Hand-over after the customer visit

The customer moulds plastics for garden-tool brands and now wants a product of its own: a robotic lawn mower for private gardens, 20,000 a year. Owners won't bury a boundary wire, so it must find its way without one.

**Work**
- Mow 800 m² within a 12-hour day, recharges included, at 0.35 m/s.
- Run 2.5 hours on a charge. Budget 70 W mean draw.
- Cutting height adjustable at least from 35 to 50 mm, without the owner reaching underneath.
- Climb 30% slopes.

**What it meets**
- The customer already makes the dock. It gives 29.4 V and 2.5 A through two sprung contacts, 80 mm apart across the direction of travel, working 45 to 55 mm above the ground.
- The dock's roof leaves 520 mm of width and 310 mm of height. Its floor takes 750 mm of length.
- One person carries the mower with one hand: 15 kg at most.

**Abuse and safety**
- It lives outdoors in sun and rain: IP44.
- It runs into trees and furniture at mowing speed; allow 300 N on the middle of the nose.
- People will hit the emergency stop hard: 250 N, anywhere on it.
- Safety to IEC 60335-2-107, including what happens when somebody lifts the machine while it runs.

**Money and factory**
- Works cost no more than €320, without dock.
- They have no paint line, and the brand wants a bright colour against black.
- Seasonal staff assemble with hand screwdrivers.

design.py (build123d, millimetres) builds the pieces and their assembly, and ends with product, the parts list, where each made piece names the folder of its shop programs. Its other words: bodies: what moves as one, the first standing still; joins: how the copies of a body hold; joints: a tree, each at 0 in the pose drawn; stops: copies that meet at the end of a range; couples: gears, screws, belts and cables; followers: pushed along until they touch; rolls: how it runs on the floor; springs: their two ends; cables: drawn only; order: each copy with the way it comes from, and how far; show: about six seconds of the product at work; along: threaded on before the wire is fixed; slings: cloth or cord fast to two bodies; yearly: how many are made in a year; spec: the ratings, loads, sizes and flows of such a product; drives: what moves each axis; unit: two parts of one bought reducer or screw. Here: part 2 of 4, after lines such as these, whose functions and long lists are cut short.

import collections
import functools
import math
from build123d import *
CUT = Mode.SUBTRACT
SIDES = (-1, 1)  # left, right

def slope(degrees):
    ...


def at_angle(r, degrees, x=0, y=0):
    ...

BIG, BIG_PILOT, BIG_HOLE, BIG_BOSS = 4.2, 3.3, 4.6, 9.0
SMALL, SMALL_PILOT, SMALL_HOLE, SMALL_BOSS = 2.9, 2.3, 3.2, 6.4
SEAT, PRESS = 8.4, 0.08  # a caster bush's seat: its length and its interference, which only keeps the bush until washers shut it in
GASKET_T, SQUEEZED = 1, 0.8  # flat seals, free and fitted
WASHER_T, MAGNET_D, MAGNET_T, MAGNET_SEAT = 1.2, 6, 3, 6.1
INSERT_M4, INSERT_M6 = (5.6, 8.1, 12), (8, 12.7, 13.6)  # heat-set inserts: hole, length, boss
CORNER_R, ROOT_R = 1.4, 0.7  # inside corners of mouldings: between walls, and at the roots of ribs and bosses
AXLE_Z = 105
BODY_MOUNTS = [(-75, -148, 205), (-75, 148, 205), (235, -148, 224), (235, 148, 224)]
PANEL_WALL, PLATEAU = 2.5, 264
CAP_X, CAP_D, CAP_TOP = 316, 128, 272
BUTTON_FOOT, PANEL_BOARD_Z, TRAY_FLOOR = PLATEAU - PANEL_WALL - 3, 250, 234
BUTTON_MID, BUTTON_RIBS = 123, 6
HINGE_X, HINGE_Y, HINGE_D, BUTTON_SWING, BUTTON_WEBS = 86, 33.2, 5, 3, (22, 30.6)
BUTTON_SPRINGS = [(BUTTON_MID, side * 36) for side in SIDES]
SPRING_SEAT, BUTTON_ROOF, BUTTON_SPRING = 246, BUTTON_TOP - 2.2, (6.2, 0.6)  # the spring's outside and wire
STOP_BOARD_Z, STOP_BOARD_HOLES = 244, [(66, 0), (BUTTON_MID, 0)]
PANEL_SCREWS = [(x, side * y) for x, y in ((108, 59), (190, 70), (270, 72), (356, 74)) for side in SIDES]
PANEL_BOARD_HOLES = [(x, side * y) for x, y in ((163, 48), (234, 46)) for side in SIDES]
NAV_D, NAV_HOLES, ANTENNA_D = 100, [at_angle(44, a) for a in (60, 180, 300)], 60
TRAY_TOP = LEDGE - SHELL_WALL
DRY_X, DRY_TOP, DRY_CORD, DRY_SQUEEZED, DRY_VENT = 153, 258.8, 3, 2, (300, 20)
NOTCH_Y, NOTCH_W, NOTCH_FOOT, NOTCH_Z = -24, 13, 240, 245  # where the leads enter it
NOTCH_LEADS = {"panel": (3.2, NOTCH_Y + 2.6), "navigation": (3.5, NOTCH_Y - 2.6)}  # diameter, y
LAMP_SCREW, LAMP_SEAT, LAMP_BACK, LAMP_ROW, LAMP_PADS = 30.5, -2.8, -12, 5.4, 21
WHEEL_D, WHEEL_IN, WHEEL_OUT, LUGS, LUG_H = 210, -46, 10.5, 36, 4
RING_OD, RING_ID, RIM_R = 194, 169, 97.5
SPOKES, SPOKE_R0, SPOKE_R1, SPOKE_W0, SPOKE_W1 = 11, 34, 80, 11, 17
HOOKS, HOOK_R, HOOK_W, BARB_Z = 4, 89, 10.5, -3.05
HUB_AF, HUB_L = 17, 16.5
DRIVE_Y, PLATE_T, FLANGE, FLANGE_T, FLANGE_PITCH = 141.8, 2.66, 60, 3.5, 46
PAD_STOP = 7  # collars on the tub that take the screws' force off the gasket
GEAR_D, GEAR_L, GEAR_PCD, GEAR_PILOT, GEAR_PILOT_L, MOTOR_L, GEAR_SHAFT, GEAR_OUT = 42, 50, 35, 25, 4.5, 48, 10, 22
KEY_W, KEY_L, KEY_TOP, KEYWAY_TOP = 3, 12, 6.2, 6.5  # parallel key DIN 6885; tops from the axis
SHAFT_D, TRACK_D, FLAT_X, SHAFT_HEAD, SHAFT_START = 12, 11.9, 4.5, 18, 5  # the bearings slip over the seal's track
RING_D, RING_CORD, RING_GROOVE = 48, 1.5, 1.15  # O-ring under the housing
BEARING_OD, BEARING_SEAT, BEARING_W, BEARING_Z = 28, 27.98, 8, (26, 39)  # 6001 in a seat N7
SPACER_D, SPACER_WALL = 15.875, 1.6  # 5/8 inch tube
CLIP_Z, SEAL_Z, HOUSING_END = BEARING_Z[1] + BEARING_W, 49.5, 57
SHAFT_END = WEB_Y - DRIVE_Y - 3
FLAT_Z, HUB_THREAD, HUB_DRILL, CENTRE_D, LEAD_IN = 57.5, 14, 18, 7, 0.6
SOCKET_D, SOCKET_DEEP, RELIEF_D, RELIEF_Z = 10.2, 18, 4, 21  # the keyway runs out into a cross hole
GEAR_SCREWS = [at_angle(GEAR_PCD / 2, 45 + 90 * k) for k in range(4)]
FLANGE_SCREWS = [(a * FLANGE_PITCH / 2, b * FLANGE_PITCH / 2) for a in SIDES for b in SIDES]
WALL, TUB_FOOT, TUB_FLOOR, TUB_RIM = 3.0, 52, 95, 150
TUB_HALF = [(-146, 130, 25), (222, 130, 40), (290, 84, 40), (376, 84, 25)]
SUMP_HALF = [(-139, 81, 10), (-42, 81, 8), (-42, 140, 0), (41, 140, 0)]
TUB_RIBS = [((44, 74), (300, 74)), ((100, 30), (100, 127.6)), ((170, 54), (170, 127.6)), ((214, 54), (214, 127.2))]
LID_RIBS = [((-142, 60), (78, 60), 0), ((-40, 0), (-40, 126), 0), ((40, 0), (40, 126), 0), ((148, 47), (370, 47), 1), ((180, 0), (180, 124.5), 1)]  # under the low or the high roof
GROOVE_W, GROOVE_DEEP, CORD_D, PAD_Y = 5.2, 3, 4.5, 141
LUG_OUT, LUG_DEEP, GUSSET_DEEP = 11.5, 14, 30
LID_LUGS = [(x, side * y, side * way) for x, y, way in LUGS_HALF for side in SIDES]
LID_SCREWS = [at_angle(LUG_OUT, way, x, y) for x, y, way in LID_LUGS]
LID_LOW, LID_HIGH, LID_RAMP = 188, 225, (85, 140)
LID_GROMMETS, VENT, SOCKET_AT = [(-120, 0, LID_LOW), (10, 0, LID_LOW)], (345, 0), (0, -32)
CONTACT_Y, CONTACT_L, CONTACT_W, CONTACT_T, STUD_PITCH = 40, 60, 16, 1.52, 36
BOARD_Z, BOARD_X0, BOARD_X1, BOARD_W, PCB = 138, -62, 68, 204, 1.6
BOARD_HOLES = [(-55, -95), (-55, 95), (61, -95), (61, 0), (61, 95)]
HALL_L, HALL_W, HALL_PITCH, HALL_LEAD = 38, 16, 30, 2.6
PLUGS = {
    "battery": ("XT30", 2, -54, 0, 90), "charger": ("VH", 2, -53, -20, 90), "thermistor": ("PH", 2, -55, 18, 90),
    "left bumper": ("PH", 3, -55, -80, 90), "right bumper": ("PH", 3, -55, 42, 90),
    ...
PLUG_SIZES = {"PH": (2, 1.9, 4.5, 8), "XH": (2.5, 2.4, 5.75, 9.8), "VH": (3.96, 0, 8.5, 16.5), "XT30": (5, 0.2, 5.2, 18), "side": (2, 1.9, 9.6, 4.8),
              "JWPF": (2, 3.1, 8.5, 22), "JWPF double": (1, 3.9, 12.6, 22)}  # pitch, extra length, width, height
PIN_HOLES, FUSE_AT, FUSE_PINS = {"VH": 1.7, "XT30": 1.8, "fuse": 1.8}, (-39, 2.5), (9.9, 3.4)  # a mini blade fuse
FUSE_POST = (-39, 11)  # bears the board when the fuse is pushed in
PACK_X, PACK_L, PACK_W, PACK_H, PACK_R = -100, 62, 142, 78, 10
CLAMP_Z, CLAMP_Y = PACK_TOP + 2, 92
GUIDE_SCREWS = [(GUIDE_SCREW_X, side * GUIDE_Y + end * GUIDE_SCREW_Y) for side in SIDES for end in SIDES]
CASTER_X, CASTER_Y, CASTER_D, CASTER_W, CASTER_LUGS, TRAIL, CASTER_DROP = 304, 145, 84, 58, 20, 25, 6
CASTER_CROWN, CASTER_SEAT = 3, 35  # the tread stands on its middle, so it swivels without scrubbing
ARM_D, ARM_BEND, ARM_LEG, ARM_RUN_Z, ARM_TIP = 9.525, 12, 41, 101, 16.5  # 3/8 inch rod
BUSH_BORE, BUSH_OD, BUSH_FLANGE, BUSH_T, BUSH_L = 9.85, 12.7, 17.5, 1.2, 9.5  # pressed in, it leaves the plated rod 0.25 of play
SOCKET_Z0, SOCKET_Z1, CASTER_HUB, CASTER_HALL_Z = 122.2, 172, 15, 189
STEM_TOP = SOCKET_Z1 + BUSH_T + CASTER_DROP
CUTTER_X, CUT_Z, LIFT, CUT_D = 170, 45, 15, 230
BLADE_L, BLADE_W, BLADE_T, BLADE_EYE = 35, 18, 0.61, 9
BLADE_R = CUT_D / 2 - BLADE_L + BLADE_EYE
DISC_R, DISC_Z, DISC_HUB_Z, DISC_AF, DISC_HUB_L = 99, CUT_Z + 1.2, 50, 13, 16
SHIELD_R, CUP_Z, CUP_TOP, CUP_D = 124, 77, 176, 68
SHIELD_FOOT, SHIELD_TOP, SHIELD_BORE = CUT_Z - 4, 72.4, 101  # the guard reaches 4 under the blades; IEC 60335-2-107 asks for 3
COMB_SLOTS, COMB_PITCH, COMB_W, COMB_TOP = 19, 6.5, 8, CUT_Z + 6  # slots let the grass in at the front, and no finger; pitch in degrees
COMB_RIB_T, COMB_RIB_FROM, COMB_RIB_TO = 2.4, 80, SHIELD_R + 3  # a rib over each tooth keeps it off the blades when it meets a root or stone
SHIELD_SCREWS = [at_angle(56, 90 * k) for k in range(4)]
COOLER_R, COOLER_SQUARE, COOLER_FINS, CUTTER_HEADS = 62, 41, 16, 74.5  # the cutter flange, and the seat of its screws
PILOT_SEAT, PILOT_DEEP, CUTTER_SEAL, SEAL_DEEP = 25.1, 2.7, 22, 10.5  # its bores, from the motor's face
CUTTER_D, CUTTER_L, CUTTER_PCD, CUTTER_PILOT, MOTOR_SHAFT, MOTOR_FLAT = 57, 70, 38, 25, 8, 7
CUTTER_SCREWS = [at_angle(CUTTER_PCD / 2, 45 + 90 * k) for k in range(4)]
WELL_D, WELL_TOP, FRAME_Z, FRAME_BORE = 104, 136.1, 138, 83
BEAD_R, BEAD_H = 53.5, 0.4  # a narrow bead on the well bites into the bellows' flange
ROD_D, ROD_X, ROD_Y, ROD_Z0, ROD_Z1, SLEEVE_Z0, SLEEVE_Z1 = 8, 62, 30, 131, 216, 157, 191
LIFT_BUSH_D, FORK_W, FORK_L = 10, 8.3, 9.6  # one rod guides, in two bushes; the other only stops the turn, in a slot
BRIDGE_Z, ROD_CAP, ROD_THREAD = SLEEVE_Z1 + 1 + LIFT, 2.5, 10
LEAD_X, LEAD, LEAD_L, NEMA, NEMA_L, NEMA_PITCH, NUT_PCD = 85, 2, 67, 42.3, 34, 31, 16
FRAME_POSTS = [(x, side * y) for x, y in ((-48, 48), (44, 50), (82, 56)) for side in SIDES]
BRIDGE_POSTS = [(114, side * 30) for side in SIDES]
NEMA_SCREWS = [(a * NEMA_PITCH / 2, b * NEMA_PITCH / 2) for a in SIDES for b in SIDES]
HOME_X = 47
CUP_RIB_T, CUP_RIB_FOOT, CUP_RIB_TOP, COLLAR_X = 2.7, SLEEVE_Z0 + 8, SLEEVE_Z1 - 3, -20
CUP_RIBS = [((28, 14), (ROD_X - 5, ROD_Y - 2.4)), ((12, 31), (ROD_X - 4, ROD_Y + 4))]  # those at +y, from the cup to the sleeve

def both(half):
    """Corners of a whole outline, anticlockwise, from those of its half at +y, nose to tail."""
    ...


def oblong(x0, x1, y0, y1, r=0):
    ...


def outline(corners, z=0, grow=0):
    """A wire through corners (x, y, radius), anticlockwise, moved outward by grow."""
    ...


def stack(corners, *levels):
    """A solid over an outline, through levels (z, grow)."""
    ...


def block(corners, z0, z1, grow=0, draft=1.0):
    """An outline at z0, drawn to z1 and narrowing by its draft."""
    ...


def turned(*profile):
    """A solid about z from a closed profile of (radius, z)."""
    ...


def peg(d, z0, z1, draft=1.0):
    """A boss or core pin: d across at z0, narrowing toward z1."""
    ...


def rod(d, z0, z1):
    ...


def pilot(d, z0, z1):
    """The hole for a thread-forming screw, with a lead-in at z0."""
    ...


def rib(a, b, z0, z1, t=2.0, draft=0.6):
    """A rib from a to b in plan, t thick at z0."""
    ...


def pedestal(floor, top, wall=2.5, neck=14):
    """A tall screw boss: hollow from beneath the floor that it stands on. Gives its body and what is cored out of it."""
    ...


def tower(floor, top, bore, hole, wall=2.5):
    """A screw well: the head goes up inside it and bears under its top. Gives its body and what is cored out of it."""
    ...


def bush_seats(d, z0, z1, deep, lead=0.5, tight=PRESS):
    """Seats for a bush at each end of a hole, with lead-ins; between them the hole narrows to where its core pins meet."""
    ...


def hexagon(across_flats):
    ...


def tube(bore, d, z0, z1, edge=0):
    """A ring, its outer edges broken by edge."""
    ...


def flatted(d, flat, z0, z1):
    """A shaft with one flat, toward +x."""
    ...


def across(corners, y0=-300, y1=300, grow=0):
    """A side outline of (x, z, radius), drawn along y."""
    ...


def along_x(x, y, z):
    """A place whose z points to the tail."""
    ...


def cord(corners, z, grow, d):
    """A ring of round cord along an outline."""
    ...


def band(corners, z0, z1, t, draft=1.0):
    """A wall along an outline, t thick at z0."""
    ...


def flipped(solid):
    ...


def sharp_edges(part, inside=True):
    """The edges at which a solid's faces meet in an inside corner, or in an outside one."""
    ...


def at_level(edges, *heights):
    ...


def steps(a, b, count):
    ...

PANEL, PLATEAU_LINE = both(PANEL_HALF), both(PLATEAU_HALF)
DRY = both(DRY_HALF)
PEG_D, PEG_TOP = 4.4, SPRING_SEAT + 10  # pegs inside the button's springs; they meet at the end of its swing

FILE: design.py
def notch(grow=0, top=DRY_TOP):
    """The way of the leads through the dry room's wall, as y and z."""
    half, spread = NOTCH_W / 2 + grow, (top - NOTCH_FOOT + grow) * slope(3)
    return [(NOTCH_Y - half, NOTCH_FOOT - grow, 3), (NOTCH_Y + half, NOTCH_FOOT - grow, 3), (NOTCH_Y + half + spread, top, 0), (NOTCH_Y - half - spread, top, 0)]


def make_panel_tray():
    """Closes the panel from below, carries its boards, and clamps the shell's ledge against the bezel.
    Rain that gets past bezel and button runs off outside the dry room."""
    floor, r = TRAY_FLOOR + PANEL_WALL, HINGE_D / 2 + 0.1
    posts = [(PANEL_BOARD_HOLES + [(CAP_X + x, y) for x, y in NAV_HOLES], PANEL_BOARD_Z), (STOP_BOARD_HOLES, STOP_BOARD_Z)]
    with BuildPart() as tray:
        add(block(PANEL, TRAY_TOP, TRAY_FLOOR, grow=2.4, draft=2))
        fillet(at_level(tray.edges(), TRAY_FLOOR), CORNER_R + PANEL_WALL)
        add(block(PANEL, TRAY_TOP, floor, grow=-0.1, draft=2), mode=CUT)
        fillet(sharp_edges(tray.part), CORNER_R)
        add(band(DRY, floor - 1, DRY_TOP, 2.8, 0.6) - along_x(DRY_X, 0, 0) * block(notch(top=DRY_TOP + 1), -3, 3, draft=0))
        body, cores = tower(TRAY_FLOOR, TRAY_TOP - 3, 6.6, SMALL_HOLE, 2)
        with Locations(*PANEL_SCREWS):
            add(body)
        # two ribs under the spring seats bear a hand's blow on the stop button
        add([rib((BUTTON_MID + end * 4, -78), (BUTTON_MID + end * 4, 78), TRAY_FLOOR, TRAY_FLOOR - 10, 2.2) for end in SIDES])
        for holes, z in posts:
            with Locations(*holes):
                add(peg(SMALL_BOSS - 0.2, z, floor - 1, -0.6))
        # saddles of the button's trunnions, each on a rib from the front wall to a spring's seat
        add([rib((54.5, y), (BUTTON_MID - 2, y), floor - 1, SPRING_SEAT - 1, 2.8) for y in (-HINGE_Y, HINGE_Y)])
        fillet(sharp_edges(tray.part).filter_by_position(Axis.Z, 0, SPRING_SEAT - 2), ROOT_R)
        add([rib((HINGE_X - 5.5, y), (HINGE_X + 5.5, y), SPRING_SEAT - 1, BUTTON_FOOT + 1, 2.5) for y in (-HINGE_Y, HINGE_Y)])
        add(across([(HINGE_X - r, BUTTON_FOOT - r, r - 0.05), (HINGE_X + r, BUTTON_FOOT - r, r - 0.05), (HINGE_X + r + 0.1, PLATEAU, 0), (HINGE_X - r - 0.1, PLATEAU, 0)]), mode=CUT)
        with Locations(*PANEL_SCREWS):
            add(cores, mode=CUT)
        with Locations(*BUTTON_SPRINGS):
            add([peg(8.6, SPRING_SEAT, floor - 1, -1), peg(PEG_D, SPRING_SEAT, PEG_TOP, 0.6)])
            add(peg(4, SPRING_SEAT - 2, TRAY_FLOOR, -0.6), mode=CUT)
        for holes, z in posts:
            with Locations(*holes):
                add(pilot(SMALL_PILOT, z, floor - 1), mode=CUT)
        add(block(oblong(73, 108, -30, 19, 4), TRAY_FLOOR, floor, draft=2), mode=CUT)  # window of the plugs and leads
        with Locations(*[(x, side * y) for x, y in ((85, 45), (140, 66), (230, 76)) for side in SIDES], (382, 0)):
            add(peg(5, TRAY_FLOOR, floor), mode=CUT)  # drains
        with Locations(DRY_VENT):
            add(peg(4, TRAY_FLOOR, floor), mode=CUT)
    return tray.part


# ================================================================ drive wheels
def rim_r(z):
    return RIM_R - (z - WHEEL_IN) * slope(0.6)


def lug(root, top, z0, z1, half, fall=0.6, shares=(0, 1)):
    """A lug from the middle of the tread to its edge, where it is lower by fall; with sections at more shares of its length, it is crowned."""
    face = lambda z, r, w: Wire.make_polygon([(root, -w - 1.4, z), (r, -w, z), (r, w, z), (root, w + 1.4, z)])
    return Solid.make_loft([face(z0 + (z1 - z0) * t, top - fall * t ** 2, half - 0.5 * t) for t in shares], ruled=True)


def make_tyre():
    r, end = WHEEL_D / 2 - LUG_H, WHEEL_OUT - 1
    mid, lip = (WHEEL_IN + end) / 2, RING_OD / 2 + 0.5  # the lip stands clear of what is left of the ring's gate
    with BuildPart() as tyre:
        add(turned((rim_r(WHEEL_IN), WHEEL_IN), (r - 1, WHEEL_IN), (r - 0.4, WHEEL_IN + 1), (r, mid), (r - 0.4, end - 1), (r - 1, end), (lip + 0.1, end), (lip, end - 2), (rim_r(end - 2), end - 2)))
        for edge, turn in ((WHEEL_IN + 1.5, 180 / LUGS), (end - 1.5, 0)):  # two staggered rows of lugs
            with PolarLocations(0, LUGS, turn):
                add(lug(r - 1.5, WHEEL_D / 2, mid, edge, 2.2))
    return tyre.part


def hub_socket(across_flats, length):
    return block(hexagon(across_flats), -length, 0, grow=length * slope(0.8), draft=0.8)


def hub(across_flats, length, d, flat, screw):
    """A hexagon with a flange, closed at z = 0, that sits on a flatted shaft."""
    with BuildPart() as body:
        add(hub_socket(across_flats, length - 2))
        add(peg(across_flats + 8, 2 - length, -length, 1.2))
        mouth = lambda z, grow: flatted(d + 2 * grow, flat + 2 * grow, z, z + 1).faces().sort_by(Axis.Z)[0].outer_wire()
        seat = Solid.make_loft([mouth(-length, 0.6), mouth(0.6 - length, 0.12), mouth(-5.8, 0.02), mouth(-3, 0.02)], ruled=True)
        add([seat, peg(screw + 0.7, -3, 0, 2)], mode=CUT)
    return body.part


def make_wheel_hub():
    return hub(HUB_AF, HUB_L, TRACK_D, TRACK_D / 2 + FLAT_X, 6)


def make_rim():
    top, inside = WHEEL_OUT - 3, RIM_R - 2.8
    with BuildPart() as rim:
        add(turned((0, -3), (inside - 0.4, -3), (inside + 0.2, WHEEL_IN), (rim_r(WHEEL_IN), WHEEL_IN), (rim_r(top), top), (inside, top), (inside - 0.2, 0), (0, 0)))
        fillet(sharp_edges(rim.part), CORNER_R)
        add(block(hexagon(HUB_AF + 6), -2, 2 - HUB_L, grow=0.2, draft=0.6))
        with PolarLocations(0, 6):  # ribs behind the web
            add(rib((HUB_AF / 2 + 3, 0), (inside + 0.9, 0), -2, 3 - HUB_L, 2.2))
        fillet(sharp_edges(rim.part).filter_by_position(Axis.Z, 3.1 - HUB_L, 0), ROOT_R)
        add(hub_socket(HUB_AF, HUB_L - 2), mode=CUT)
        with PolarLocations(0, HOOKS, 45):
            add(block(oblong(HOOK_R - 2.2, HOOK_R + 1.4, -HOOK_W / 2 - 0.25, HOOK_W / 2 + 0.25), -3, 0, draft=-1), mode=CUT)
    return rim.part


def make_wheel_ring():
    with BuildPart() as ring:
        add(turned((RING_ID / 2, WHEEL_OUT - 3 + ROOT_R), (RING_ID / 2 + ROOT_R, WHEEL_OUT - 3), (RING_OD / 2 - 0.2, WHEEL_OUT - 3), (RING_OD / 2 - 0.23, WHEEL_OUT - 1), (RING_OD / 2 - 1, WHEEL_OUT - 0.3),
                   (RING_ID / 2 + 1, WHEEL_OUT), (RING_ID / 2 + 0.1, WHEEL_OUT - 0.7)))
    return ring.part


def spoke_window():
    edge = lambda r, w: at_angle(r, 180 / SPOKES - math.degrees(math.asin(w / 2 / r)))
    (x0, y0), (x1, y1) = edge(SPOKE_R0, SPOKE_W0), edge(SPOKE_R1, SPOKE_W1)
    return both([(x0, y0, 3.6), (x1, y1, 1.5), (SPOKE_R1, 0, 40)])


def hook_taper():
    """A hook and its window narrow toward the barb, so that the mould's finger shuts off with draft."""
    return block(oblong(HOOK_R - 2, HOOK_R + 3.2, -HOOK_W / 2, HOOK_W / 2), WHEEL_OUT - 3, -6, draft=3)


def barb_window():
    return (hook_taper() & block(oblong(HOOK_R + 0.6, HOOK_R + 4, -HOOK_W, HOOK_W), BARB_Z, WHEEL_OUT, draft=0)).solids()[0]


def make_wheel_cover():
    r, face, seat = RING_ID / 2 - 0.2, WHEEL_OUT - 0.5, WHEEL_OUT - 3
    hook = [(HOOK_R, seat), (HOOK_R + 0.15, -5.5), (HOOK_R + 0.9, -5.5), (HOOK_R + 2, -3.5), (HOOK_R + 2, BARB_Z), (HOOK_R + 1.35, BARB_Z), (HOOK_R + 1.2, seat)]
    with BuildPart() as cover:
        add(turned((0, face), (r - 0.1, face), (r, seat), (RIM_R - 3.4, seat), (RIM_R - 3.44, seat - 2), (r - 3.6, seat - 2), (r - 3.8, face - 2.2), (0, face - 2.2)))
        with PolarLocations(0, SPOKES, 180 / SPOKES):
            add(block(spoke_window(), face - 2, 0, grow=1.6))
        fillet(sharp_edges(cover.part), ROOT_R)
        with PolarLocations(0, SPOKES, 180 / SPOKES):
            add(block(spoke_window(), face, 0), mode=CUT)
        with PolarLocations(0, HOOKS, 45):  # snap hooks, with a window over each barb, under the ring
            add(barb_window(), mode=CUT)
            add(across([(x, z, 0) for x, z in hook], -HOOK_W, HOOK_W) & hook_taper())
    return cover.part


# ================================================================ wheel drives
def flange_line():
    return oblong(-FLANGE / 2, FLANGE / 2, -FLANGE / 2, FLANGE / 2, (FLANGE - FLANGE_PITCH) / 2)


def make_motor_plate():
    with BuildPart() as plate:
        with BuildSketch():
            RectangleRounded(FLANGE, FLANGE, (FLANGE - FLANGE_PITCH) / 2)
            Circle(GEAR_PILOT / 2 + 0.1, mode=CUT)
            with Locations(*GEAR_SCREWS):
                Circle(2.15, mode=CUT)
            with Locations(*FLANGE_SCREWS):
                Circle(2.25, mode=CUT)
        extrude(amount=PLATE_T)
    return plate.part


def make_drive_gasket():
    with BuildPart() as gasket:
        with BuildSketch():
            RectangleRounded(FLANGE, FLANGE, (FLANGE - FLANGE_PITCH) / 2)
            Circle(GEAR_D / 2 + 1, mode=CUT)
            with Locations(*FLANGE_SCREWS):
                Circle(PAD_STOP / 2 + 0.2, mode=CUT)
        extrude(amount=-GASKET_T)
    return gasket.part


def make_drive_housing(stock=0):
    """With stock: the die casting, before its bore is machined."""
    face, lip, r = PLATE_T + FLANGE_T, BEARING_Z[0], BEARING_SEAT / 2
    cone = turned((0, PLATE_T), (24.9, PLATE_T), (24.5, face + 3), (r + 4.2, face + 10), (r + 3.4, HOUSING_END), (0, HOUSING_END))
    with BuildPart() as housing:
        add([block(flange_line(), PLATE_T, face, draft=2), cone])
        with PolarLocations(0, 4):
            add(stack(oblong(r + 1, FLANGE / 2 - 1, -1.6, 1.6), (face - 1, 0), (face + 1, -0.05)).fuse(
                Solid.make_loft([outline(oblong(r + 1.05, FLANGE / 2 - 1.05, -1.55, 1.55), face + 1), outline(oblong(r + 1.05, r + 2.5, -1, 1), lip + 8)], ruled=True)))
        add(turned((0, PLATE_T), (21.8, PLATE_T), (21.5, face + 2), (r + 1.2, face + 9), (r + 0.9, lip - 3), (r - 1.9, lip - 3), (r - 2, lip), (0, lip)), mode=CUT)
        with PolarLocations(0, 4):  # ribs between the gearbox's screws centre it on the pilot
            add(block(oblong(GEAR_PILOT / 2 + 0.06, 23, -1.2, 1.2), PLATE_T, lip - 2, draft=-1) & cone)
        inner, outer, deep = RING_D / 2, RING_D / 2 + 2, PLATE_T + RING_GROOVE
        add(turned((inner - 0.05, PLATE_T), (outer + 0.05, PLATE_T), (outer, deep), (inner, deep)), mode=CUT)
        with Locations(*FLANGE_SCREWS):
            add(peg(BIG_HOLE + 0.3, face, PLATE_T, 2), mode=CUT)
        if stock:
            add([peg(2 * (r - stock) + 0.7, HOUSING_END, lip + stock, 0.9), rod(2 * (r - 2), lip, lip + stock)], mode=CUT)
            add(tube(2 * (r - 2), 2 * r, lip, lip + stock / 2))
        else:
            add(turned((0, lip), (r, lip), (r, CLIP_Z), (r + 0.7, CLIP_Z), (r + 0.7, CLIP_Z + 1.3), (r, CLIP_Z + 1.3), (r, HOUSING_END - LEAD_IN), (r + LEAD_IN, HOUSING_END),
                       (0, HOUSING_END)), mode=CUT)  # seats of two 6001 bearings and a 12 x 28 seal, groove DIN 472
    return housing.part


def make_wheel_shaft():
    r, track, head, shoulder, bore = SHAFT_D / 2, TRACK_D / 2, SHAFT_HEAD / 2, BEARING_Z[0], SOCKET_D / 2
    with BuildPart() as shaft:
        add(turned((0, SHAFT_START), (head - 0.5, SHAFT_START), (head, SHAFT_START + 0.5), (head, shoulder - 1), (head - 1, shoulder), (r, shoulder),
                   (r, CLIP_Z), (r - 0.25, CLIP_Z), (r - 0.25, CLIP_Z + 1.3), (r, CLIP_Z + 1.3), (r, SEAL_Z - 0.3), (track, SEAL_Z), (track, SHAFT_END - 1),
                   (track - 0.6, SHAFT_END), (0, SHAFT_END)))
        add(block(oblong(FLAT_X, head, -head, head), FLAT_Z, SHAFT_END, draft=0), mode=CUT)
        # the socket slides onto the gearbox's keyed shaft, and floats on it; M6 for the hub screw
        deep = SHAFT_START + SOCKET_DEEP
        add(turned((0, SHAFT_START), (bore + 0.5, SHAFT_START), (bore, SHAFT_START + 0.5), (bore, deep), (0, deep + bore * slope(31))), mode=CUT)
        add([block(oblong(0, KEYWAY_TOP, -KEY_W / 2, KEY_W / 2), SHAFT_START, RELIEF_Z, draft=0), along_x(0, 0, RELIEF_Z) * rod(RELIEF_D, 0, head)], mode=CUT)
        add([rod(6, SHAFT_END, SHAFT_END - HUB_THREAD), turned((0, SHAFT_END), (CENTRE_D / 2, SHAFT_END), (2.5, SHAFT_END + 2.5 - CENTRE_D / 2), (2.5, SHAFT_END - HUB_DRILL),
                                                                   (0, SHAFT_END - HUB_DRILL - 2.5 * slope(31)))], mode=CUT)
    return shaft.part


def make_bearing_spacer():
    with BuildPart() as spacer:
        add(tube(SPACER_D - 2 * SPACER_WALL, SPACER_D, BEARING_Z[0] + BEARING_W, BEARING_Z[1]))
    return spacer.part


# ================================================================ casters; the wheel's z is its axle
def make_caster_rim():
    r, w = CASTER_SEAT, CASTER_W / 2
    with BuildPart() as rim:
        half = [(0, CASTER_HUB), (BUSH_OD / 2 + 2.5, CASTER_HUB), (BUSH_OD / 2 + 2.8, 1.5), (r - 3, 1.5), (r - 2.5, w), (r - 0.5, w)]
        add(turned(*half, (r, 0), *[(x, -z) for x, z in half[::-1]]))
        add(bush_seats(BUSH_OD, -CASTER_HUB, CASTER_HUB, 7.8, lead=3.5), mode=CUT)
        for end in SIDES:
            with PolarLocations(0, 6):
                add(rib((BUSH_OD / 2 + 1.5, 0), (r - 1.5, 0), end, end * (CASTER_HUB - 3), 2))
    return rim.part


def make_caster_tyre():
    r, w, seat = CASTER_D / 2 - 3, CASTER_W / 2, CASTER_SEAT
    with BuildPart() as tyre:
        add(turned((seat, 0), (seat - 0.5, -w), (r - 2.2, -w), (r - 1.5, 1 - w), (r, 0), (r - 1.5, w - 1), (r - 2.2, w), (seat - 0.5, w)))
        for end in SIDES:
            with PolarLocations(0, CASTER_LUGS, (end + 1) * 90 / CASTER_LUGS):
                add(lug(r - 2.5, CASTER_D / 2, 0, end * (w - 1.5), 2.4, CASTER_CROWN, (0, 0.3, 1)))
    return tyre.part


def make_caster_bush():
    with BuildPart() as bush:
        add(flanged_bush(BUSH_BORE, BUSH_OD, BUSH_FLANGE, BUSH_T, BUSH_L, 0.6))
    return bush.part


ARM_PATH = [(0, 0, STEM_TOP), (0, 0, ARM_RUN_Z), (TRAIL, ARM_LEG, ARM_RUN_Z), (TRAIL, ARM_LEG, CASTER_D / 2), (TRAIL, -ARM_TIP, CASTER_D / 2)]
STEM_PIN_Z, AXLE_PIN_Y = SOCKET_Z0 - BUSH_T - 2 - 1.5, ARM_TIP + 2 + 1.5
ARM_THREAD, ARM_DRILL = 10, 13


def make_caster_arm():
    """Stem, leg and axle in one rod, tapped M4 at both ends."""
    blind = lambda: turned((0, 0), (2, 0), (2, -ARM_THREAD), (1.65, -ARM_THREAD), (1.65, -ARM_DRILL), (0, -ARM_DRILL - 1.65 * slope(31)))
    with BuildPart() as arm:
        with BuildLine():
            FilletPolyline(*ARM_PATH, radius=ARM_BEND)
        with BuildSketch(Plane.XY.offset(STEM_TOP)):
            Circle(ARM_D / 2)
        sweep()
        add([Pos(0, 0, STEM_TOP) * blind(), Pos(*ARM_PATH[-1]) * Rot(90, 0, 0) * blind()], mode=CUT)
        add([along_x(0, 0, STEM_PIN_Z) * rod(3, -6, 6), along_x(TRAIL, AXLE_PIN_Y, CASTER_D / 2) * rod(3, -6, 6)], mode=CUT)
    return arm.part


# ================================================================ chassis
TUB, SUMP = both(TUB_HALF), both(SUMP_HALF)
PACK_LINE = oblong(PACK_X - PACK_L / 2, PACK_X + PACK_L / 2, -PACK_W / 2, PACK_W / 2, PACK_R)
STUDS = [(x * STUD_PITCH / 2, side * CONTACT_Y) for side in SIDES for x in SIDES]


def axle(side, y=0):
    """A place on the drive axle: z points outward, x up."""
    return Plane((0, side * y, AXLE_Z), x_dir=(0, 0, 1), z_dir=(0, side, 0)).location


def basin(depth=0):
    """The tub's outside, or the room depth inside it."""
    floor = TUB_FLOOR + depth
    levels = block(oblong(-200, 400, -200, 200), floor, TUB_RIM + 1, draft=0).fuse(block(SUMP, floor, TUB_FOOT + depth, grow=-depth, draft=1.5))
    well = Pos(CUTTER_X, 0) * peg(WELL_D + 1 + 2 * depth, TUB_FLOOR - 1, WELL_TOP, 0.7)
    with BuildPart() as body:
        add((block(TUB, TUB_RIM, TUB_FOOT - 1, grow=-depth) & levels).solids()[0])
        fillet(sharp_edges(body.part), CORNER_R + depth)
        add(well, mode=CUT)
        fillet(sharp_edges(body.part, inside=False).filter_by_position(Axis.Z, 0, WELL_TOP - 1), CORNER_R + WALL - depth)
    return body.part


def motor_port():
    return peg(GEAR_D + 4, 1, -17)


def lug_gussets():
    """Two gussets tie each boss of a lid screw to the tub's wall; x points outward from the wall."""
    levels = ((TUB_RIM, LUG_OUT, 1.3), (TUB_RIM - LUG_DEEP + 1, LUG_OUT - 0.3, 1.15), (TUB_RIM - GUSSET_DEEP, -1, 0.95))
    return [Solid.make_loft([outline(oblong(-2, out, y - half, y + half), z) for z, out, half in levels], ruled=True) for y in (-3.1, 3.1)]


def tub_blank():
    """The tub before the pads of the wheel drives go on."""
    deck, inner = TUB_RIM - WALL, TUB_FLOOR + WALL
    lip = GROOVE_W + 2.5
    with BuildPart() as tub:
        add(basin())
        add(block(TUB, TUB_RIM, TUB_RIM - GROOVE_DEEP - 2.6, grow=lip, draft=2))
        fillet(at_level(sharp_edges(tub.part), TUB_RIM - GROOVE_DEEP - 2.6), CORNER_R)
        with Locations(*[Pos(x, y) * Rot(0, 0, way) for x, y, way in LID_LUGS]):
            add(lug_gussets())
        # outriggers with the casters' sockets
        rigger = [block([(256, 110, 0), (300, 86, 0), (330, 86, 0), (CASTER_X + 21, CASTER_Y + 11, 8), (CASTER_X - 21, CASTER_Y + 11, 8)], TUB_RIM, deck, draft=2),
                  Pos(CASTER_X, CASTER_Y) * peg(18.2, deck + 1, SOCKET_Z0, 0.6), Pos(CASTER_X, CASTER_Y) * peg(18.2, TUB_RIM - 1, SOCKET_Z1, 0.6),
                  rib((270, 95.5), (CASTER_X - 3.5, CASTER_Y - 6), deck + 1, SOCKET_Z0 + 2, 2.7), rib((322, 82), (CASTER_X + 2, CASTER_Y - 6.5), deck + 1, SOCKET_Z0 + 2, 2.7),
                  rib((CASTER_X - HALL_PITCH / 2, CASTER_Y), (CASTER_X + HALL_PITCH / 2, CASTER_Y), TUB_RIM - 1, SOCKET_Z1 - 3, 2.4),
                  *(Pos(CASTER_X + end * HALL_PITCH / 2, CASTER_Y) * peg(SMALL_BOSS - 0.2, CASTER_HALL_Z, TUB_RIM - 1, -0.6) for end in SIDES)]
        add(rigger + [flipped(part) for part in rigger])
        add(basin(WALL), mode=CUT)
        add(block(TUB, TUB_RIM, TUB_RIM - GROOVE_DEEP, grow=GROOVE_W, draft=2) - block(TUB, TUB_RIM, TUB_RIM - GROOVE_DEEP, draft=-2), mode=CUT)
        add(Pos(CUTTER_X, 0) * turned((BEAD_R - 0.7, WELL_TOP), (BEAD_R + 0.7, WELL_TOP), (BEAD_R + 0.3, WELL_TOP + BEAD_H), (BEAD_R - 0.3, WELL_TOP + BEAD_H)))
        # posts for the lift frame, the main board and the battery's clamp; blind bosses for the bumper's guides
        posts = [(CUTTER_X + x, y, FRAME_Z) for x, y in FRAME_POSTS] + [(x, y, BOARD_Z) for x, y in BOARD_HOLES] + [(PACK_X, side * CLAMP_Y, CLAMP_Z) for side in SIDES]
        posts = [(Pos(x, y), *pedestal(TUB_FLOOR, z)) for x, y, z in posts] + [(Pos(*FUSE_POST), *pedestal(TUB_FOOT, BOARD_Z))]
        add([at * body for at, body, _ in posts] + [Pos(x, y) * peg(BIG_BOSS, inner - 1, inner + 11) for x, y in GUIDE_SCREWS])
        # ribs on the floor and in the sump
        ribs = [rib(a, b, inner - 1, inner + 12, 2.2) for a, b in TUB_RIBS] + [rib((x, 62), (x, 127.2), TUB_FOOT + 2, TUB_FOOT + 26, 2.4) for x in (-24, 0, 24)]
        add(ribs + [flipped(part) for part in ribs])
        # fence round the battery
        add(block(PACK_LINE, TUB_FOOT + 2, TUB_FOOT + 13, grow=2.4) - block(PACK_LINE, TUB_FOOT + 2, TUB_FOOT + 13, grow=0.25, draft=-1))
        fillet(sharp_edges(tub.part), ROOT_R)
        with Locations(*LID_SCREWS):
            add(peg(BIG_BOSS + 0.6, TUB_RIM, TUB_RIM - LUG_DEEP, 0.6))
        add([at * core for at, _, cores in posts for core in cores] + [Pos(x, y) * pilot(BIG_PILOT, TUB_FLOOR, inner + 8.8) for x, y in GUIDE_SCREWS], mode=CUT)
        add([Pos(x, y) * pilot(BIG_PILOT, TUB_RIM, TUB_RIM - LUG_DEEP) for x, y in LID_SCREWS], mode=CUT)
        for side in SIDES:
            with Locations((CASTER_X, side * CASTER_Y)):
                add(bush_seats(BUSH_OD, SOCKET_Z0, SOCKET_Z1, SEAT), mode=CUT)
                with GridLocations(HALL_PITCH, 0, 2, 1):
                    add([pilot(SMALL_PILOT, CASTER_HALL_Z, CASTER_HALL_Z - 16), peg(3.2, deck, CASTER_HALL_Z - 18.5, 0.6)], mode=CUT)
        add([Pos(x, y) * peg(4.4, TUB_FOOT, TUB_FOOT + WALL) for x, y in STUDS], mode=CUT)
    return tub.part


def make_tub():
    with BuildPart() as pad:
        add(peg(GEAR_D + 9.4, 0, -13, -1))
        with Locations(*FLANGE_SCREWS):
            add([peg(BIG_BOSS, 0, -13, -1), peg(PAD_STOP, 0, SQUEEZED, 2)])
        add([rib((x * 0.74, y * 0.74), (x * 0.9, y * 0.9), -13, 0, 3) for x, y in FLANGE_SCREWS])
    holes = [motor_port(), *(Pos(x, y) * pilot(BIG_PILOT, SQUEEZED, -11.5) for x, y in FLANGE_SCREWS)]
    on_pad = lambda edge: math.hypot((edge @ 0.5).X, (edge @ 0.5).Z - AXLE_Z) < 40 and -14 < abs((edge @ 0.5).Y) - PAD_Y < -0.5
    with BuildPart() as tub:
        add(tub_blank())
        add([axle(side, PAD_Y) * pad.part for side in SIDES])
        fillet(sharp_edges(tub.part).filter_by(on_pad), ROOT_R)
        add([axle(side, PAD_Y) * hole for side in SIDES for hole in holes], mode=CUT)
    return tub.part


def dome(depth=0):
    roof = [(-200, 100, 0), (420, 100, 0), (420, LID_HIGH, 0), (LID_RAMP[1], LID_HIGH, 20), (LID_RAMP[0], LID_LOW, 20), (-200, LID_LOW, 0)]
    body = (block(TUB, TUB_RIM, LID_HIGH + 1, grow=-depth, draft=3) & across(roof, grow=-depth)).solids()[0]
    return body.fillet(CORNER_R + WALL - depth, sharp_edges(body, inside=False).filter_by_position(Axis.Z, TUB_RIM + 1, LID_HIGH + 1))


def make_lid():
    towers = [(Pos(x, y), *tower(TUB_RIM, z, 9.4, BIG_HOLE)) for x, y, z in BODY_MOUNTS]
    with BuildPart() as lid:
        add(dome())
        add(block(TUB, TUB_RIM, TUB_RIM + WALL, grow=17, draft=2))
        fillet(sharp_edges(lid.part), CORNER_R)
        for x, y, z in BODY_MOUNTS:  # the body's mounts stand outside the seal, each tied to the dome by a rib
            add([block(oblong(x - 14, x + 14, *sorted((y * 0.8, y * 1.08)), 8), TUB_RIM, TUB_RIM + WALL, draft=2),
                 rib((x * 0.95, y * 0.78), (x, y * 0.97), TUB_RIM + 1, LID_LOW - 6, 2.6)])
        add([at * body for at, body, _ in towers])
        add(dome(WALL), mode=CUT)
        roofs = (LID_LOW - WALL, LID_HIGH - WALL)
        ribs = [rib((x0, y0 or -y1), (x1, y1), roofs[high] + 1, roofs[high] - 9, 2.2) for (x0, y0), (x1, y1), high in LID_RIBS]
        add(ribs + [flipped(part) for part in ribs if part.center().Y > 1])
        fillet(sharp_edges(lid.part), ROOT_R)
        add([at * core for at, _, cores in towers for core in cores] + [Pos(x, y) * peg(BIG_HOLE + 0.2, TUB_RIM, TUB_RIM + WALL) for x, y in LID_SCREWS], mode=CUT)
        add([Pos(x, y) * rod(20, z - WALL, z) for x, y, z in LID_GROMMETS], mode=CUT)
        add([Pos(*VENT) * rod(12.2, LID_HIGH - WALL, LID_HIGH), Pos(*SOCKET_AT) * rod(16.2, LID_LOW - WALL, LID_LOW)], mode=CUT)
    return lid.part


CONTACT_LINE, CONTACT_HOLES = oblong(-CONTACT_L / 2, CONTACT_L / 2, -CONTACT_W / 2, CONTACT_W / 2, 5), [(4, side * STUD_PITCH / 2, 0) for side in SIDES]


def contact_plate(thick):
    with BuildPart() as plate:
        with BuildSketch():
            add(Face(outline(CONTACT_LINE)))
            for d, x, y in CONTACT_HOLES:
                with Locations((x, y)):
                    Circle(d / 2, mode=CUT)
        extrude(amount=thick)
    return plate.part


def make_charging_contact():
    return contact_plate(CONTACT_T)


def make_contact_gasket():
    return contact_plate(GASKET_T)

# ================================================================ battery
def make_battery_clamp():
    plan = both([(-16, CLAMP_Y + 10, 6), (16, CLAMP_Y + 10, 6)])
    with BuildPart() as clamp:
        add(block(plan, 0, 12, grow=6))
        fillet(at_level(clamp.edges(), 0), 2)
        add(block(plan, WALL, 12, grow=3.4, draft=-1), mode=CUT)
        fillet(sharp_edges(clamp.part), CORNER_R)
        add([rib((-20.5, y), (20.5, y), 2, 7, 2) for y in (-75, -22, 22, 75)])
        fillet(sharp_edges(clamp.part), ROOT_R)
        with Locations((0, -CLAMP_Y), (0, CLAMP_Y)):
            add(peg(BIG_HOLE + 0.2, WALL, 0), mode=CUT)
    return clamp.part


PAD_LINE, PAD_T = oblong(-20, 20, -65, 65, 5), 3


def make_battery_pad():
    with BuildPart() as pad:
        add(block(PAD_LINE, 0, -PAD_T, draft=0))
    return pad.part


# ================================================================ cutter and lift
RODS = [(ROD_X, side * ROD_Y) for side in SIDES]
CUP_DECK = CUP_TOP - WALL
COOLER_KEY = oblong(-COOLER_SQUARE / 2, COOLER_SQUARE / 2, -COOLER_SQUARE / 2, COOLER_SQUARE / 2, 7)


def rod_socket(floor, mouth):
    """A guide rod is screwed against its floor, so the rods tie bridge and frame when the lift runs into its stop."""
    r = ROD_D / 2 + 0.05
    return turned((0, floor), (r, floor), (r, mouth + math.copysign(0.5, floor - mouth)), (r + 0.5, mouth), (0, mouth))


def make_lift_frame():
    top = FRAME_Z + WALL
    with BuildPart() as frame:
        add(block(both([(-60, 58, 12), (92, 68, 14), (127, 40, 10)]), FRAME_Z, top, draft=2))
        add(peg(FRAME_BORE + 5, top - 1, top + 8))
        body, cores = pedestal(FRAME_Z, BRIDGE_Z)
        with Locations(*BRIDGE_POSTS):
            add(body)
        add(rib(*BRIDGE_POSTS, top - 1, BRIDGE_Z - 20, 2.8))
        # a ring stands over the well's bead, and two ribs tie it to each of the four screws round it
        add(turned((BEAD_R - 1.3, top - 1), (BEAD_R + 1.3, top - 1), (BEAD_R + 1.15, top + 8), (BEAD_R - 1.15, top + 8)))
        for x, y in FRAME_POSTS[:4]:
            with Locations(Rot(0, 0, math.degrees(math.atan2(y, x)))):
                add([rib((FRAME_BORE / 2, side * 6.2), (math.hypot(x, y) + 4, side * 6.2), top - 1, top + 8, 2.4) for side in SIDES])
        with Locations(*RODS):
            add(peg(13.4, FRAME_Z + 1, ROD_Z0 - ROD_CAP))
        fillet(sharp_edges(frame.part).filter_by_position(Axis.Z, 0, BRIDGE_Z - 21), ROOT_R)
        with Locations(*RODS):
            add([rod_socket(ROD_Z0, top), peg(4.4, ROD_Z0, ROD_Z0 - ROD_CAP)], mode=CUT)
        with Locations(*BRIDGE_POSTS):
            add(cores, mode=CUT)
        add(peg(FRAME_BORE, FRAME_Z, top + 8, -1), mode=CUT)
        with Locations(*FRAME_POSTS):
            add(peg(BIG_HOLE + 0.2, top, FRAME_Z), mode=CUT)
        with Locations((LEAD_X, 0)):  # face of a NEMA 17 motor
            add([rod(22.2, FRAME_Z, top), *(Pos(x, y) * peg(3.5, top, FRAME_Z) for x, y in NEMA_SCREWS)], mode=CUT)
    return frame.part


def make_lift_bridge():
    top = BRIDGE_Z + WALL
    with BuildPart() as bridge:
        add(block(oblong(HOME_X - 8, BRIDGE_POSTS[0][0] + 10, -ROD_Y - 11, ROD_Y + 11, 8), BRIDGE_Z, top, draft=2))
        add([rib((ROD_X + 5, y), (BRIDGE_POSTS[0][0] - 7, y), top - 1, top + 6, 2.2) for _, y in RODS])
        with Locations(*RODS):
            add(peg(13.4, top - 1, ROD_Z1 + ROD_CAP))
            add([rod_socket(ROD_Z1, BRIDGE_Z), peg(4.4, ROD_Z1, ROD_Z1 + ROD_CAP)], mode=CUT)
        with Locations(*BRIDGE_POSTS):
            add(peg(BIG_HOLE + 0.2, top, BRIDGE_Z), mode=CUT)
        with Locations((HOME_X, -HALL_PITCH / 2), (HOME_X, HALL_PITCH / 2)):
            add([peg(SMALL_BOSS, top - 1, top + 3), peg(SMALL_BOSS, BRIDGE_Z + 1, BRIDGE_Z - 2.5)])
            add(pilot(SMALL_PILOT, top + 3, BRIDGE_Z - 2.5), mode=CUT)
    return bridge.part


def make_motor_cup(stock=0):
    """With stock: the moulding, before the bore of the bushes is reamed."""
    r, flare = CUP_D / 2, (CUP_TOP - CUP_Z) * slope(1)
    with BuildPart() as cup:
        add(turned((0, CUP_Z), (r - 1, CUP_Z), (r, CUP_Z + 1), (r + flare, CUP_TOP), (r + flare - 0.15, CUP_RIB_TOP), (0, CUP_RIB_TOP)))
        add(block(oblong(-CUP_D, COLLAR_X, -CUP_D, CUP_D), CUP_TOP, CUP_RIB_TOP, draft=-45), mode=CUT)  # the collar is open at the front, for the motor's leads
        # the arm that rides on the rods and on the lead screw's nut
        add(block(both([(0, 32, 0), (ROD_X + 10, ROD_Y + 12, 10), (LEAD_X + 14, 14, 8)]), CUP_TOP, CUP_DECK, draft=2))
        for root, tip, cross_tip in ((CUP_DECK + 1, CUP_RIB_FOOT, SLEEVE_Z0 + 5), (CUP_TOP - 1, CUP_RIB_TOP, CUP_RIB_TOP)):
            add([rib((x0, side * y0), (x1, side * y1), root, tip, CUP_RIB_T) for (x0, y0), (x1, y1) in CUP_RIBS for side in SIDES])
            add(rib((ROD_X + 3, 5 - ROD_Y), (ROD_X + 3, ROD_Y - 5), root, cross_tip, 2.6))
        add([Pos(*RODS[0]) * peg(15.6, CUP_DECK + 1, SLEEVE_Z0), Pos(*RODS[1]) * peg(14.6, CUP_DECK + 1, SLEEVE_Z0 - 1)])
        add([Pos(*RODS[0]) * peg(15.6, CUP_TOP - 1, SLEEVE_Z1), Pos(*RODS[1]) * peg(14.6, CUP_TOP - 1, SLEEVE_Z1 + 1)])
        fillet(sharp_edges(cup.part).filter_by_position(Axis.X, 15, LEAD_X), ROOT_R)
        with Locations(RODS[0]):
            add(peg(LIFT_BUSH_D - stock, SLEEVE_Z1, SLEEVE_Z0, 0.6 if stock else 0), mode=CUT)
        with Locations(RODS[1]):
            add(stack(oblong(-FORK_W / 2, FORK_W / 2, -FORK_L / 2, FORK_L / 2, 3.4), (SLEEVE_Z0 - 1, 0.6), (SLEEVE_Z0, 0.2), (CUP_DECK, 0), (SLEEVE_Z1 + 1, 0.2)), mode=CUT)
        with Locations((HOME_X, 0)):  # post of the home magnet
            add(peg(10, CUP_TOP - 1, SLEEVE_Z1))
            add([rod(MAGNET_SEAT, SLEEVE_Z1, SLEEVE_Z1 - MAGNET_T), peg(4.6, SLEEVE_Z1 - 3, CUP_TOP)], mode=CUT)
        with Locations((LEAD_X, 0)):
            add([peg(10.6, CUP_DECK, CUP_TOP), *(Pos(0, side * NUT_PCD / 2) * peg(3.3, CUP_TOP, CUP_DECK) for side in SIDES)], mode=CUT)
        add(peg(CUP_D - 2 * WALL, CUP_Z + WALL, CUP_RIB_TOP, -1), mode=CUT)
        fillet(at_level(sharp_edges(cup.part), CUP_Z + WALL), ROOT_R)
        add(block(COOLER_KEY, CUP_Z, CUP_Z + WALL, grow=0.1, draft=2), mode=CUT)  # the cutter flange reaches through the floor, and is keyed by it
    return cup.part


BELLOWS_FOLDS, BELLOWS_R0, BELLOWS_R1, BELLOWS_NECK = 5, 39, 47, 26.5


def bellows_lines():
    """Inner and outer side of the bellows' section, from its lower flange up: radius, z, rounding."""
    low, high = CUP_Z - 1.8, (WELL_TOP + FRAME_Z) / 2 - 1
    folds = list(enumerate(steps(low + 2, high, 2 * BELLOWS_FOLDS)))[1:-1]
    inner = [(BELLOWS_R1, z, 0.6) if k % 2 else (BELLOWS_R0, z, 1.8) for k, z in folds]
    outer = [(BELLOWS_R1 + 2, z, 1.8) if k % 2 else (BELLOWS_R0 + 2, z, 0.6) for k, z in folds]
    flange, collar = WELL_D / 2 + 4, FRAME_BORE / 2 + 0.2  # the collar plugs into the lift frame; the neck is stretched over the cutter flange's spigot
    return ([(BELLOWS_NECK, low + 2, 0), (BELLOWS_R0, low + 2, 0), *inner, (BELLOWS_R0, high, 0), (BELLOWS_R0, high + 6, 0)],
            [(BELLOWS_NECK, low, 0), (BELLOWS_R0 + 2, low, 0), (BELLOWS_R0 + 2, low + 2, 0), *outer, (BELLOWS_R0 + 2, high, 0), (flange, high, 0), (flange, high + 2, 0),
             (collar, high + 2, 0), (collar, high + 5.2, 0), (collar - 0.6, high + 6, 0)])


def make_bellows():
    inner, outer = bellows_lines()
    with BuildPart() as bellows:
        with BuildSketch(Plane.XZ):
            add(Face(outline(outer + inner[::-1])))
        revolve(axis=Axis.Z)
    return bellows.part


def make_cutter_flange(stock=0):
    """Bolted metal to metal on the motor's face, it leads the motor's heat out into the disc's draught. With stock: the die casting, before it is bored."""
    face, top, foot = CUP_Z + WALL, CUP_Z - 1.6, CUP_Z - 10
    step, seat, pilot_r, r = face - PILOT_DEEP, face - SEAL_DEEP, PILOT_SEAT / 2 - stock, CUTTER_SEAL / 2 - stock
    with BuildPart() as flange:
        add(turned((0, foot), (13.6, foot), (13.8, CUTTER_HEADS), (23.6, CUTTER_HEADS), (23.7, SHIELD_TOP), (COOLER_R, SHIELD_TOP), (COOLER_R - 0.1, top),
                   (BELLOWS_NECK + 0.2, top), (BELLOWS_NECK + 0.15, CUP_Z), (0, CUP_Z)))
        add(block(COOLER_KEY, CUP_Z, face, draft=2))
        add(block(oblong(COOLER_R - 4, COOLER_R + 0.5, -5, 5), SHIELD_TOP, top))  # a flat, at which the gate is trimmed
        with PolarLocations(0, COOLER_FINS, 180 / COOLER_FINS):  # their ends centre the shield
            add(rib((26, 0), (SHIELD_BORE / 2 - 0.15, 0), SHIELD_TOP, SHIELD_TOP - 7, 2.4, 2))
        # seats of the motor's pilot and of an 8 x 22 x 7 seal
        add(turned((0, face), (pilot_r + stock / 5, face), (pilot_r, step), (r + 0.4, step), (r + stock / 2, step - 0.5), (r, seat), (4.5, seat), (4.6, foot), (0, foot)), mode=CUT)
        with Locations(*CUTTER_SCREWS):
            add(peg(4.7, face, CUTTER_HEADS, 2), mode=CUT)
        with Locations(*SHIELD_SCREWS):
            add(peg(BIG_HOLE + 0.2, top, SHIELD_TOP, 2), mode=CUT)
    return flange.part


def make_shield():
    top, foot, knee = SHIELD_TOP, SHIELD_FOOT, COMB_TOP + 2
    slot = Solid.make_loft([outline(oblong(SHIELD_R - 6, SHIELD_R + 2, -half, half), z) for z, half in ((foot - 1, COMB_W / 2), (COMB_TOP, COMB_W / 2 - 0.6))], ruled=True)
    slot = slot.fillet(CORNER_R, at_level(slot.edges(), COMB_TOP).filter_by(Axis.X))
    crest = turned((COMB_RIB_FROM + 0.2, top), (COMB_RIB_FROM, top - 4), (SHIELD_R - 8.5, top - 9.5), (SHIELD_R - 2, knee), (SHIELD_R - 2, foot), (COMB_RIB_TO, foot),
                   (COMB_RIB_TO - 0.4, top - 10), (SHIELD_R - 5, top))
    with BuildPart() as shield:
        add(turned((SHIELD_BORE / 2, top), (SHIELD_BORE / 2 + 0.1, top - 2.5), (COOLER_R + 0.8, top - 2.5), (SHIELD_R - 9.3, top - 10.7), (SHIELD_R - 3.3, knee - 0.8), (SHIELD_R - 3, foot),
                   (SHIELD_R, foot), (SHIELD_R - 0.4, knee), (SHIELD_R - 7.6, top - 8.4), (COOLER_R + 1, top)))
        fillet(at_level(shield.edges(), top - 10.7), CORNER_R)
        with PolarLocations(0, COMB_SLOTS + 1, 180 - COMB_SLOTS * COMB_PITCH / 2, (COMB_SLOTS + 1) * COMB_PITCH):
            add(rib((COOLER_R, 0), (COMB_RIB_TO + 1, 0), foot, top + 1, COMB_RIB_T) & crest)
        with Locations(*SHIELD_SCREWS):
            add(peg(BIG_BOSS, top - 1, top - 11.5))
        fillet(sharp_edges(shield.part), ROOT_R)
        with PolarLocations(0, COMB_SLOTS, 180 - (COMB_SLOTS - 1) * COMB_PITCH / 2, COMB_SLOTS * COMB_PITCH):
            add(slot, mode=CUT)
        with Locations(*SHIELD_SCREWS):
            add(pilot(BIG_PILOT, top, top - 11.5), mode=CUT)
    return shield.part


BLADES = [at_angle(BLADE_R, 120 * k) for k in range(3)]


def make_disc():
    z, web, (hole, deep, boss) = DISC_Z, DISC_HUB_Z, INSERT_M4
    with BuildPart() as disc:
        add(turned((0, web), (52, web), (70, z), (DISC_R, z), (DISC_R - 0.2, z + 7), (DISC_R - 2.4, z + 7), (DISC_R - 2.6, z + 3), (70.4, z + 3), (52.4, web + 3), (0, web + 3)))
        add(block(hexagon(DISC_AF + 6), web + 2, web + DISC_HUB_L - 2, grow=0.2, draft=0.6))
        with PolarLocations(0, 6):
            add(Solid.make_loft([outline(oblong(DISC_AF / 2 + 3, 50, -1.2, 1.2), web + 2), outline(oblong(DISC_AF / 2 + 3, 14, -1, 1), web + 11)], ruled=True))
        with Locations(*BLADES):
            add(peg(boss, z + 2, z + deep + 2.5))
            add([rod(hole, z, z + deep), peg(hole - 0.6, z + deep, z + deep + 2.5)], mode=CUT)
        add(Pos(0, 0, web) * Rot(180, 0, 0) * hub_socket(DISC_AF, DISC_HUB_L - 2), mode=CUT)
    return disc.part


def make_disc_hub():
    return hub(DISC_AF, DISC_HUB_L, MOTOR_SHAFT, MOTOR_FLAT, 4)


BLADE_BEVEL, BLADE_HOLE = 18, 6.3


def make_blade():
    """It swings about z; both long edges are ground."""
    run = BLADE_T / slope(BLADE_BEVEL)
    with BuildPart() as blade:
        with BuildSketch(Plane.YZ.offset(-BLADE_EYE)):
            Polygon((-BLADE_W / 2, 0), (BLADE_W / 2, 0), (BLADE_W / 2 - run, BLADE_T), (run - BLADE_W / 2, BLADE_T), align=None)
        extrude(amount=BLADE_L)
        Hole(BLADE_HOLE / 2)
    return blade.part


# ================================================================ bare circuit boards
def board(corners, holes, d=SMALL_HOLE):
    with BuildPart() as plate:
        add(block(corners, 0, PCB, draft=0))
        with Locations(*holes):
            Hole(d / 2)
    return plate.part


MAIN_LINE = oblong(BOARD_X0, BOARD_X1, -BOARD_W / 2, BOARD_W / 2, 4)
PANEL_LINE, STOP_LINE = oblong(157.5, 240, -52, 52, 3), oblong(55, 134, -19, 19, 3)
NAV_LINE = [(*at_angle(NAV_D / 2 / math.cos(math.pi / 12), 15 + 30 * k), 40) for k in range(12)]
HALL_LINE, HALL_HOLES = oblong(-HALL_L / 2, HALL_L / 2, -HALL_W / 2, HALL_W / 2, 2), [(-HALL_PITCH / 2, 0), (HALL_PITCH / 2, 0)]
LAMP_LINE, LAMP_HOLES = oblong(-38, 38, -12, 12, 2), [(-LAMP_SCREW, 0), (LAMP_SCREW, 0)]


def make_main_board():
    with BuildPart() as plate:
        add(board(MAIN_LINE, BOARD_HOLES, 4.5))
        # holes for the thick pins of the power plugs and of the fuse's holder
        for kind, ways, x, y, _ in PLUGS.values():
            if kind in PIN_HOLES:
                with Locations((x, y)), GridLocations(0, PLUG_SIZES[kind][0], 1, ways):
                    Hole(PIN_HOLES[kind] / 2)
        with Locations(FUSE_AT), GridLocations(*FUSE_PINS, 2, 2):
            Hole(PIN_HOLES["fuse"] / 2)
    return plate.part


def make_panel_board():
    return board(PANEL_LINE, PANEL_BOARD_HOLES)


def make_stop_board():
    return board(STOP_LINE, STOP_BOARD_HOLES)


def make_navigation_board():
    return board(NAV_LINE, NAV_HOLES)


def make_hall_board():
    return board(HALL_LINE, HALL_HOLES)


def make_lamp_board():
    return board(LAMP_LINE, LAMP_HOLES)


# ================================================================ bought parts, to their catalogue sizes
def tapping_screw(d, length):
    head, high = {BIG: (8.0, 3.5), SMALL: (5.5, 2.4)}[d]
    with BuildPart() as screw:
        add(turned((0, -length), (d / 10, -length), (d / 2, 0.8 * d - length), (d / 2, 0), (head / 2, 0), (head / 2, 0.58 * high), (0.33 * head, high), (0, high)))
        with Locations((0, 0, high)):
            Box(0.5 * head, 0.12 * head, high, mode=CUT)
            Box(0.12 * head, 0.5 * head, high, mode=CUT)
    return screw.part


def socket(key, z0, z1):
    return block([(x, y, 0) for x, y, _ in hexagon(key)], z0, z1, draft=0)


def button_screw(d, length):
    head, high, key = {3: (5.7, 1.65, 2), 4: (7.6, 2.2, 2.5), 6: (10.5, 3.3, 4)}[d]
    body = turned((0, -length), (0.39 * d, -length), (d / 2, 0.12 * d - length), (d / 2, 0), (head / 2, 0), (head / 2, 0.15 * high), (0.45 * head, 0.4 * high), (0.25 * head, high), (0, high))
    return body - socket(key, 0.4 * high, high)


def shoulder_screw(d, length, thread, deep, head, high, key):
    body = turned((0, -deep), (thread / 2, -deep), (thread / 2, 0), (d / 2, 0), (d / 2, length), (head / 2, length), (head / 2, length + high - 0.4), (head / 2 - 0.4, length + high), (0, length + high))
    return body - socket(key, length + 0.4 * high, length + high)


def nut(d, key, high):
    return socket(key, 0, high) - rod(d, 0, high)


def make_lock_nut():
    return nut(4, 7, 3.2).fuse(tube(4, 6.6, 3.2, 5))


def flanged_bush(bore, d, flange, thick, length, draft=0):
    return turned((bore / 2, thick), (flange / 2, thick), (flange / 2, 0), (d / 2, 0), (d / 2, thick + 0.6 - length), (d / 2 - 0.3, thick - length),
                  (bore / 2 + length * slope(draft), thick - length))


def circlip(bore, d, thick, gap):
    return tube(bore, d, 0, thick) - block(oblong(0, d, -gap / 2, gap / 2), 0, thick, draft=0)


def shaft_seal(bore, d, wide=7):
    r, far = bore / 2, d / 2
    return turned((r, 0.3), (r + 1.5, 0), (far - 0.4, 0), (far, 0.7), (far, wide - 0.7), (far - 0.4, wide), (far - 1.4, wide), (far - 1.4, 2), (r + 2.2, 2), (r + 2.5, 6.4), (r + 1.5, 6.6),
                  (r, 5), (r + 1.2, 2), (r, 0.8))


def grommet(panel, leads):
    """For a 20 mm hole, which the plugs of its leads pass. leads: diameter, x, y."""
    with BuildPart() as ring:
        add(turned((0, 2.5), (11, 2.5), (12, 0), (10, 0), (10, -panel), (12, -panel), (11, -panel - 2.5), (7, -panel - 2.5), (7, -panel), (0, -panel)))
        add([Pos(x, y) * rod(d, -panel, 2.5) for d, x, y in leads], mode=CUT)
    return ring.part


def make_tray_grommet():
    """Slides down the notch in the dry room's wall, and ends flush under the cord."""
    with BuildPart() as wedge:
        with Locations(along_x(DRY_X, 0, 0)):
            add([block(notch(0.15), -1.4, 1.4, draft=0), *(block(notch(2, DRY_TOP - 2), end * 1.4, end * 3, draft=0) for end in SIDES)])
            add([Pos(y, NOTCH_Z) * rod(d, -3, 3) for d, y in NOTCH_LEADS.values()], mode=CUT)
    return wedge.part


def make_lid_seal():
    return cord(TUB, TUB_RIM - GROOVE_DEEP / 2, CORD_D / 2, CORD_D)


def make_panel_seal():
    return cord(DRY, DRY_TOP + DRY_SQUEEZED / 2, 0, DRY_CORD)


def motor_case(d, length, pilot_d, screws, deep, rotor=MOTOR_SHAFT, pilot_l=2.4):
    """A motor's or gearbox's case behind its face at z = 0, with a pilot and tapped holes."""
    with BuildPart() as case:
        add([tube(rotor + 0.2, d, -length, 0, 0.8), tube(rotor + 0.2, pilot_d, -1, pilot_l, 0.4)])
        with Locations(*screws):
            add(rod(4, 0, -deep), mode=CUT)
    return case.part


def make_gearbox():
    """Its gears aren't drawn; its own bearings keep the shaft in place."""
    return motor_case(GEAR_D, GEAR_L, GEAR_PILOT, GEAR_SCREWS, 8, GEAR_SHAFT, GEAR_PILOT_L).fuse(rod(GEAR_SHAFT + 1, -GEAR_L, -20.1))


def make_wheel_motor():
    return turned((0, -GEAR_L), (20.9, -GEAR_L), (20.9, 8 - GEAR_L - MOTOR_L), (19.5, 8 - GEAR_L - MOTOR_L), (19, -GEAR_L - MOTOR_L), (0, -GEAR_L - MOTOR_L))


def make_gearbox_shaft():
    """With its key."""
    half = KEY_W / 2 - 0.02
    key = along_x(0, 0, GEAR_OUT - 2 - KEY_L) * block(oblong(-half, half, 0, KEY_L, half - 0.05), 0, KEY_TOP, draft=0)
    return turned((0, -20), (GEAR_SHAFT / 2, -20), (GEAR_SHAFT / 2, GEAR_OUT - 0.5), (GEAR_SHAFT / 2 - 0.5, GEAR_OUT), (0, GEAR_OUT)).fuse(key)


CUTTER_OUT = CUP_Z + WALL - DISC_HUB_Z - 3


def make_cutter_stator():
    """Windings, end shields and two 608 bearings, round the rotor."""
    with BuildPart() as stator:
        add(motor_case(CUTTER_D, CUTTER_L, CUTTER_PILOT, CUTTER_SCREWS, 8))
        add(rod(30, -14, 14 - CUTTER_L), mode=CUT)
    return stator.part


def make_cutter_rotor():
    with BuildPart() as rotor:
        add([rod(MOTOR_SHAFT, 4 - CUTTER_L, CUTTER_OUT - 14), flatted(MOTOR_SHAFT, MOTOR_FLAT, CUTTER_OUT - 14, CUTTER_OUT), rod(29, -14.2, 14.2 - CUTTER_L)])
        add(rod(4, CUTTER_OUT, CUTTER_OUT - 10), mode=CUT)
    return rotor.part


def make_lift_motor():
    with BuildPart() as motor:
        with BuildSketch() as face:
            Rectangle(NEMA, NEMA)
            chamfer(face.vertices(), 4.5)
        extrude(amount=-NEMA_L)
        add(rod(22, 0, 2))
        add([rod(8.2, 2, -25), *(Pos(x, y) * rod(3, 0, -4.5) for x, y in NEMA_SCREWS)], mode=CUT)
    return motor.part
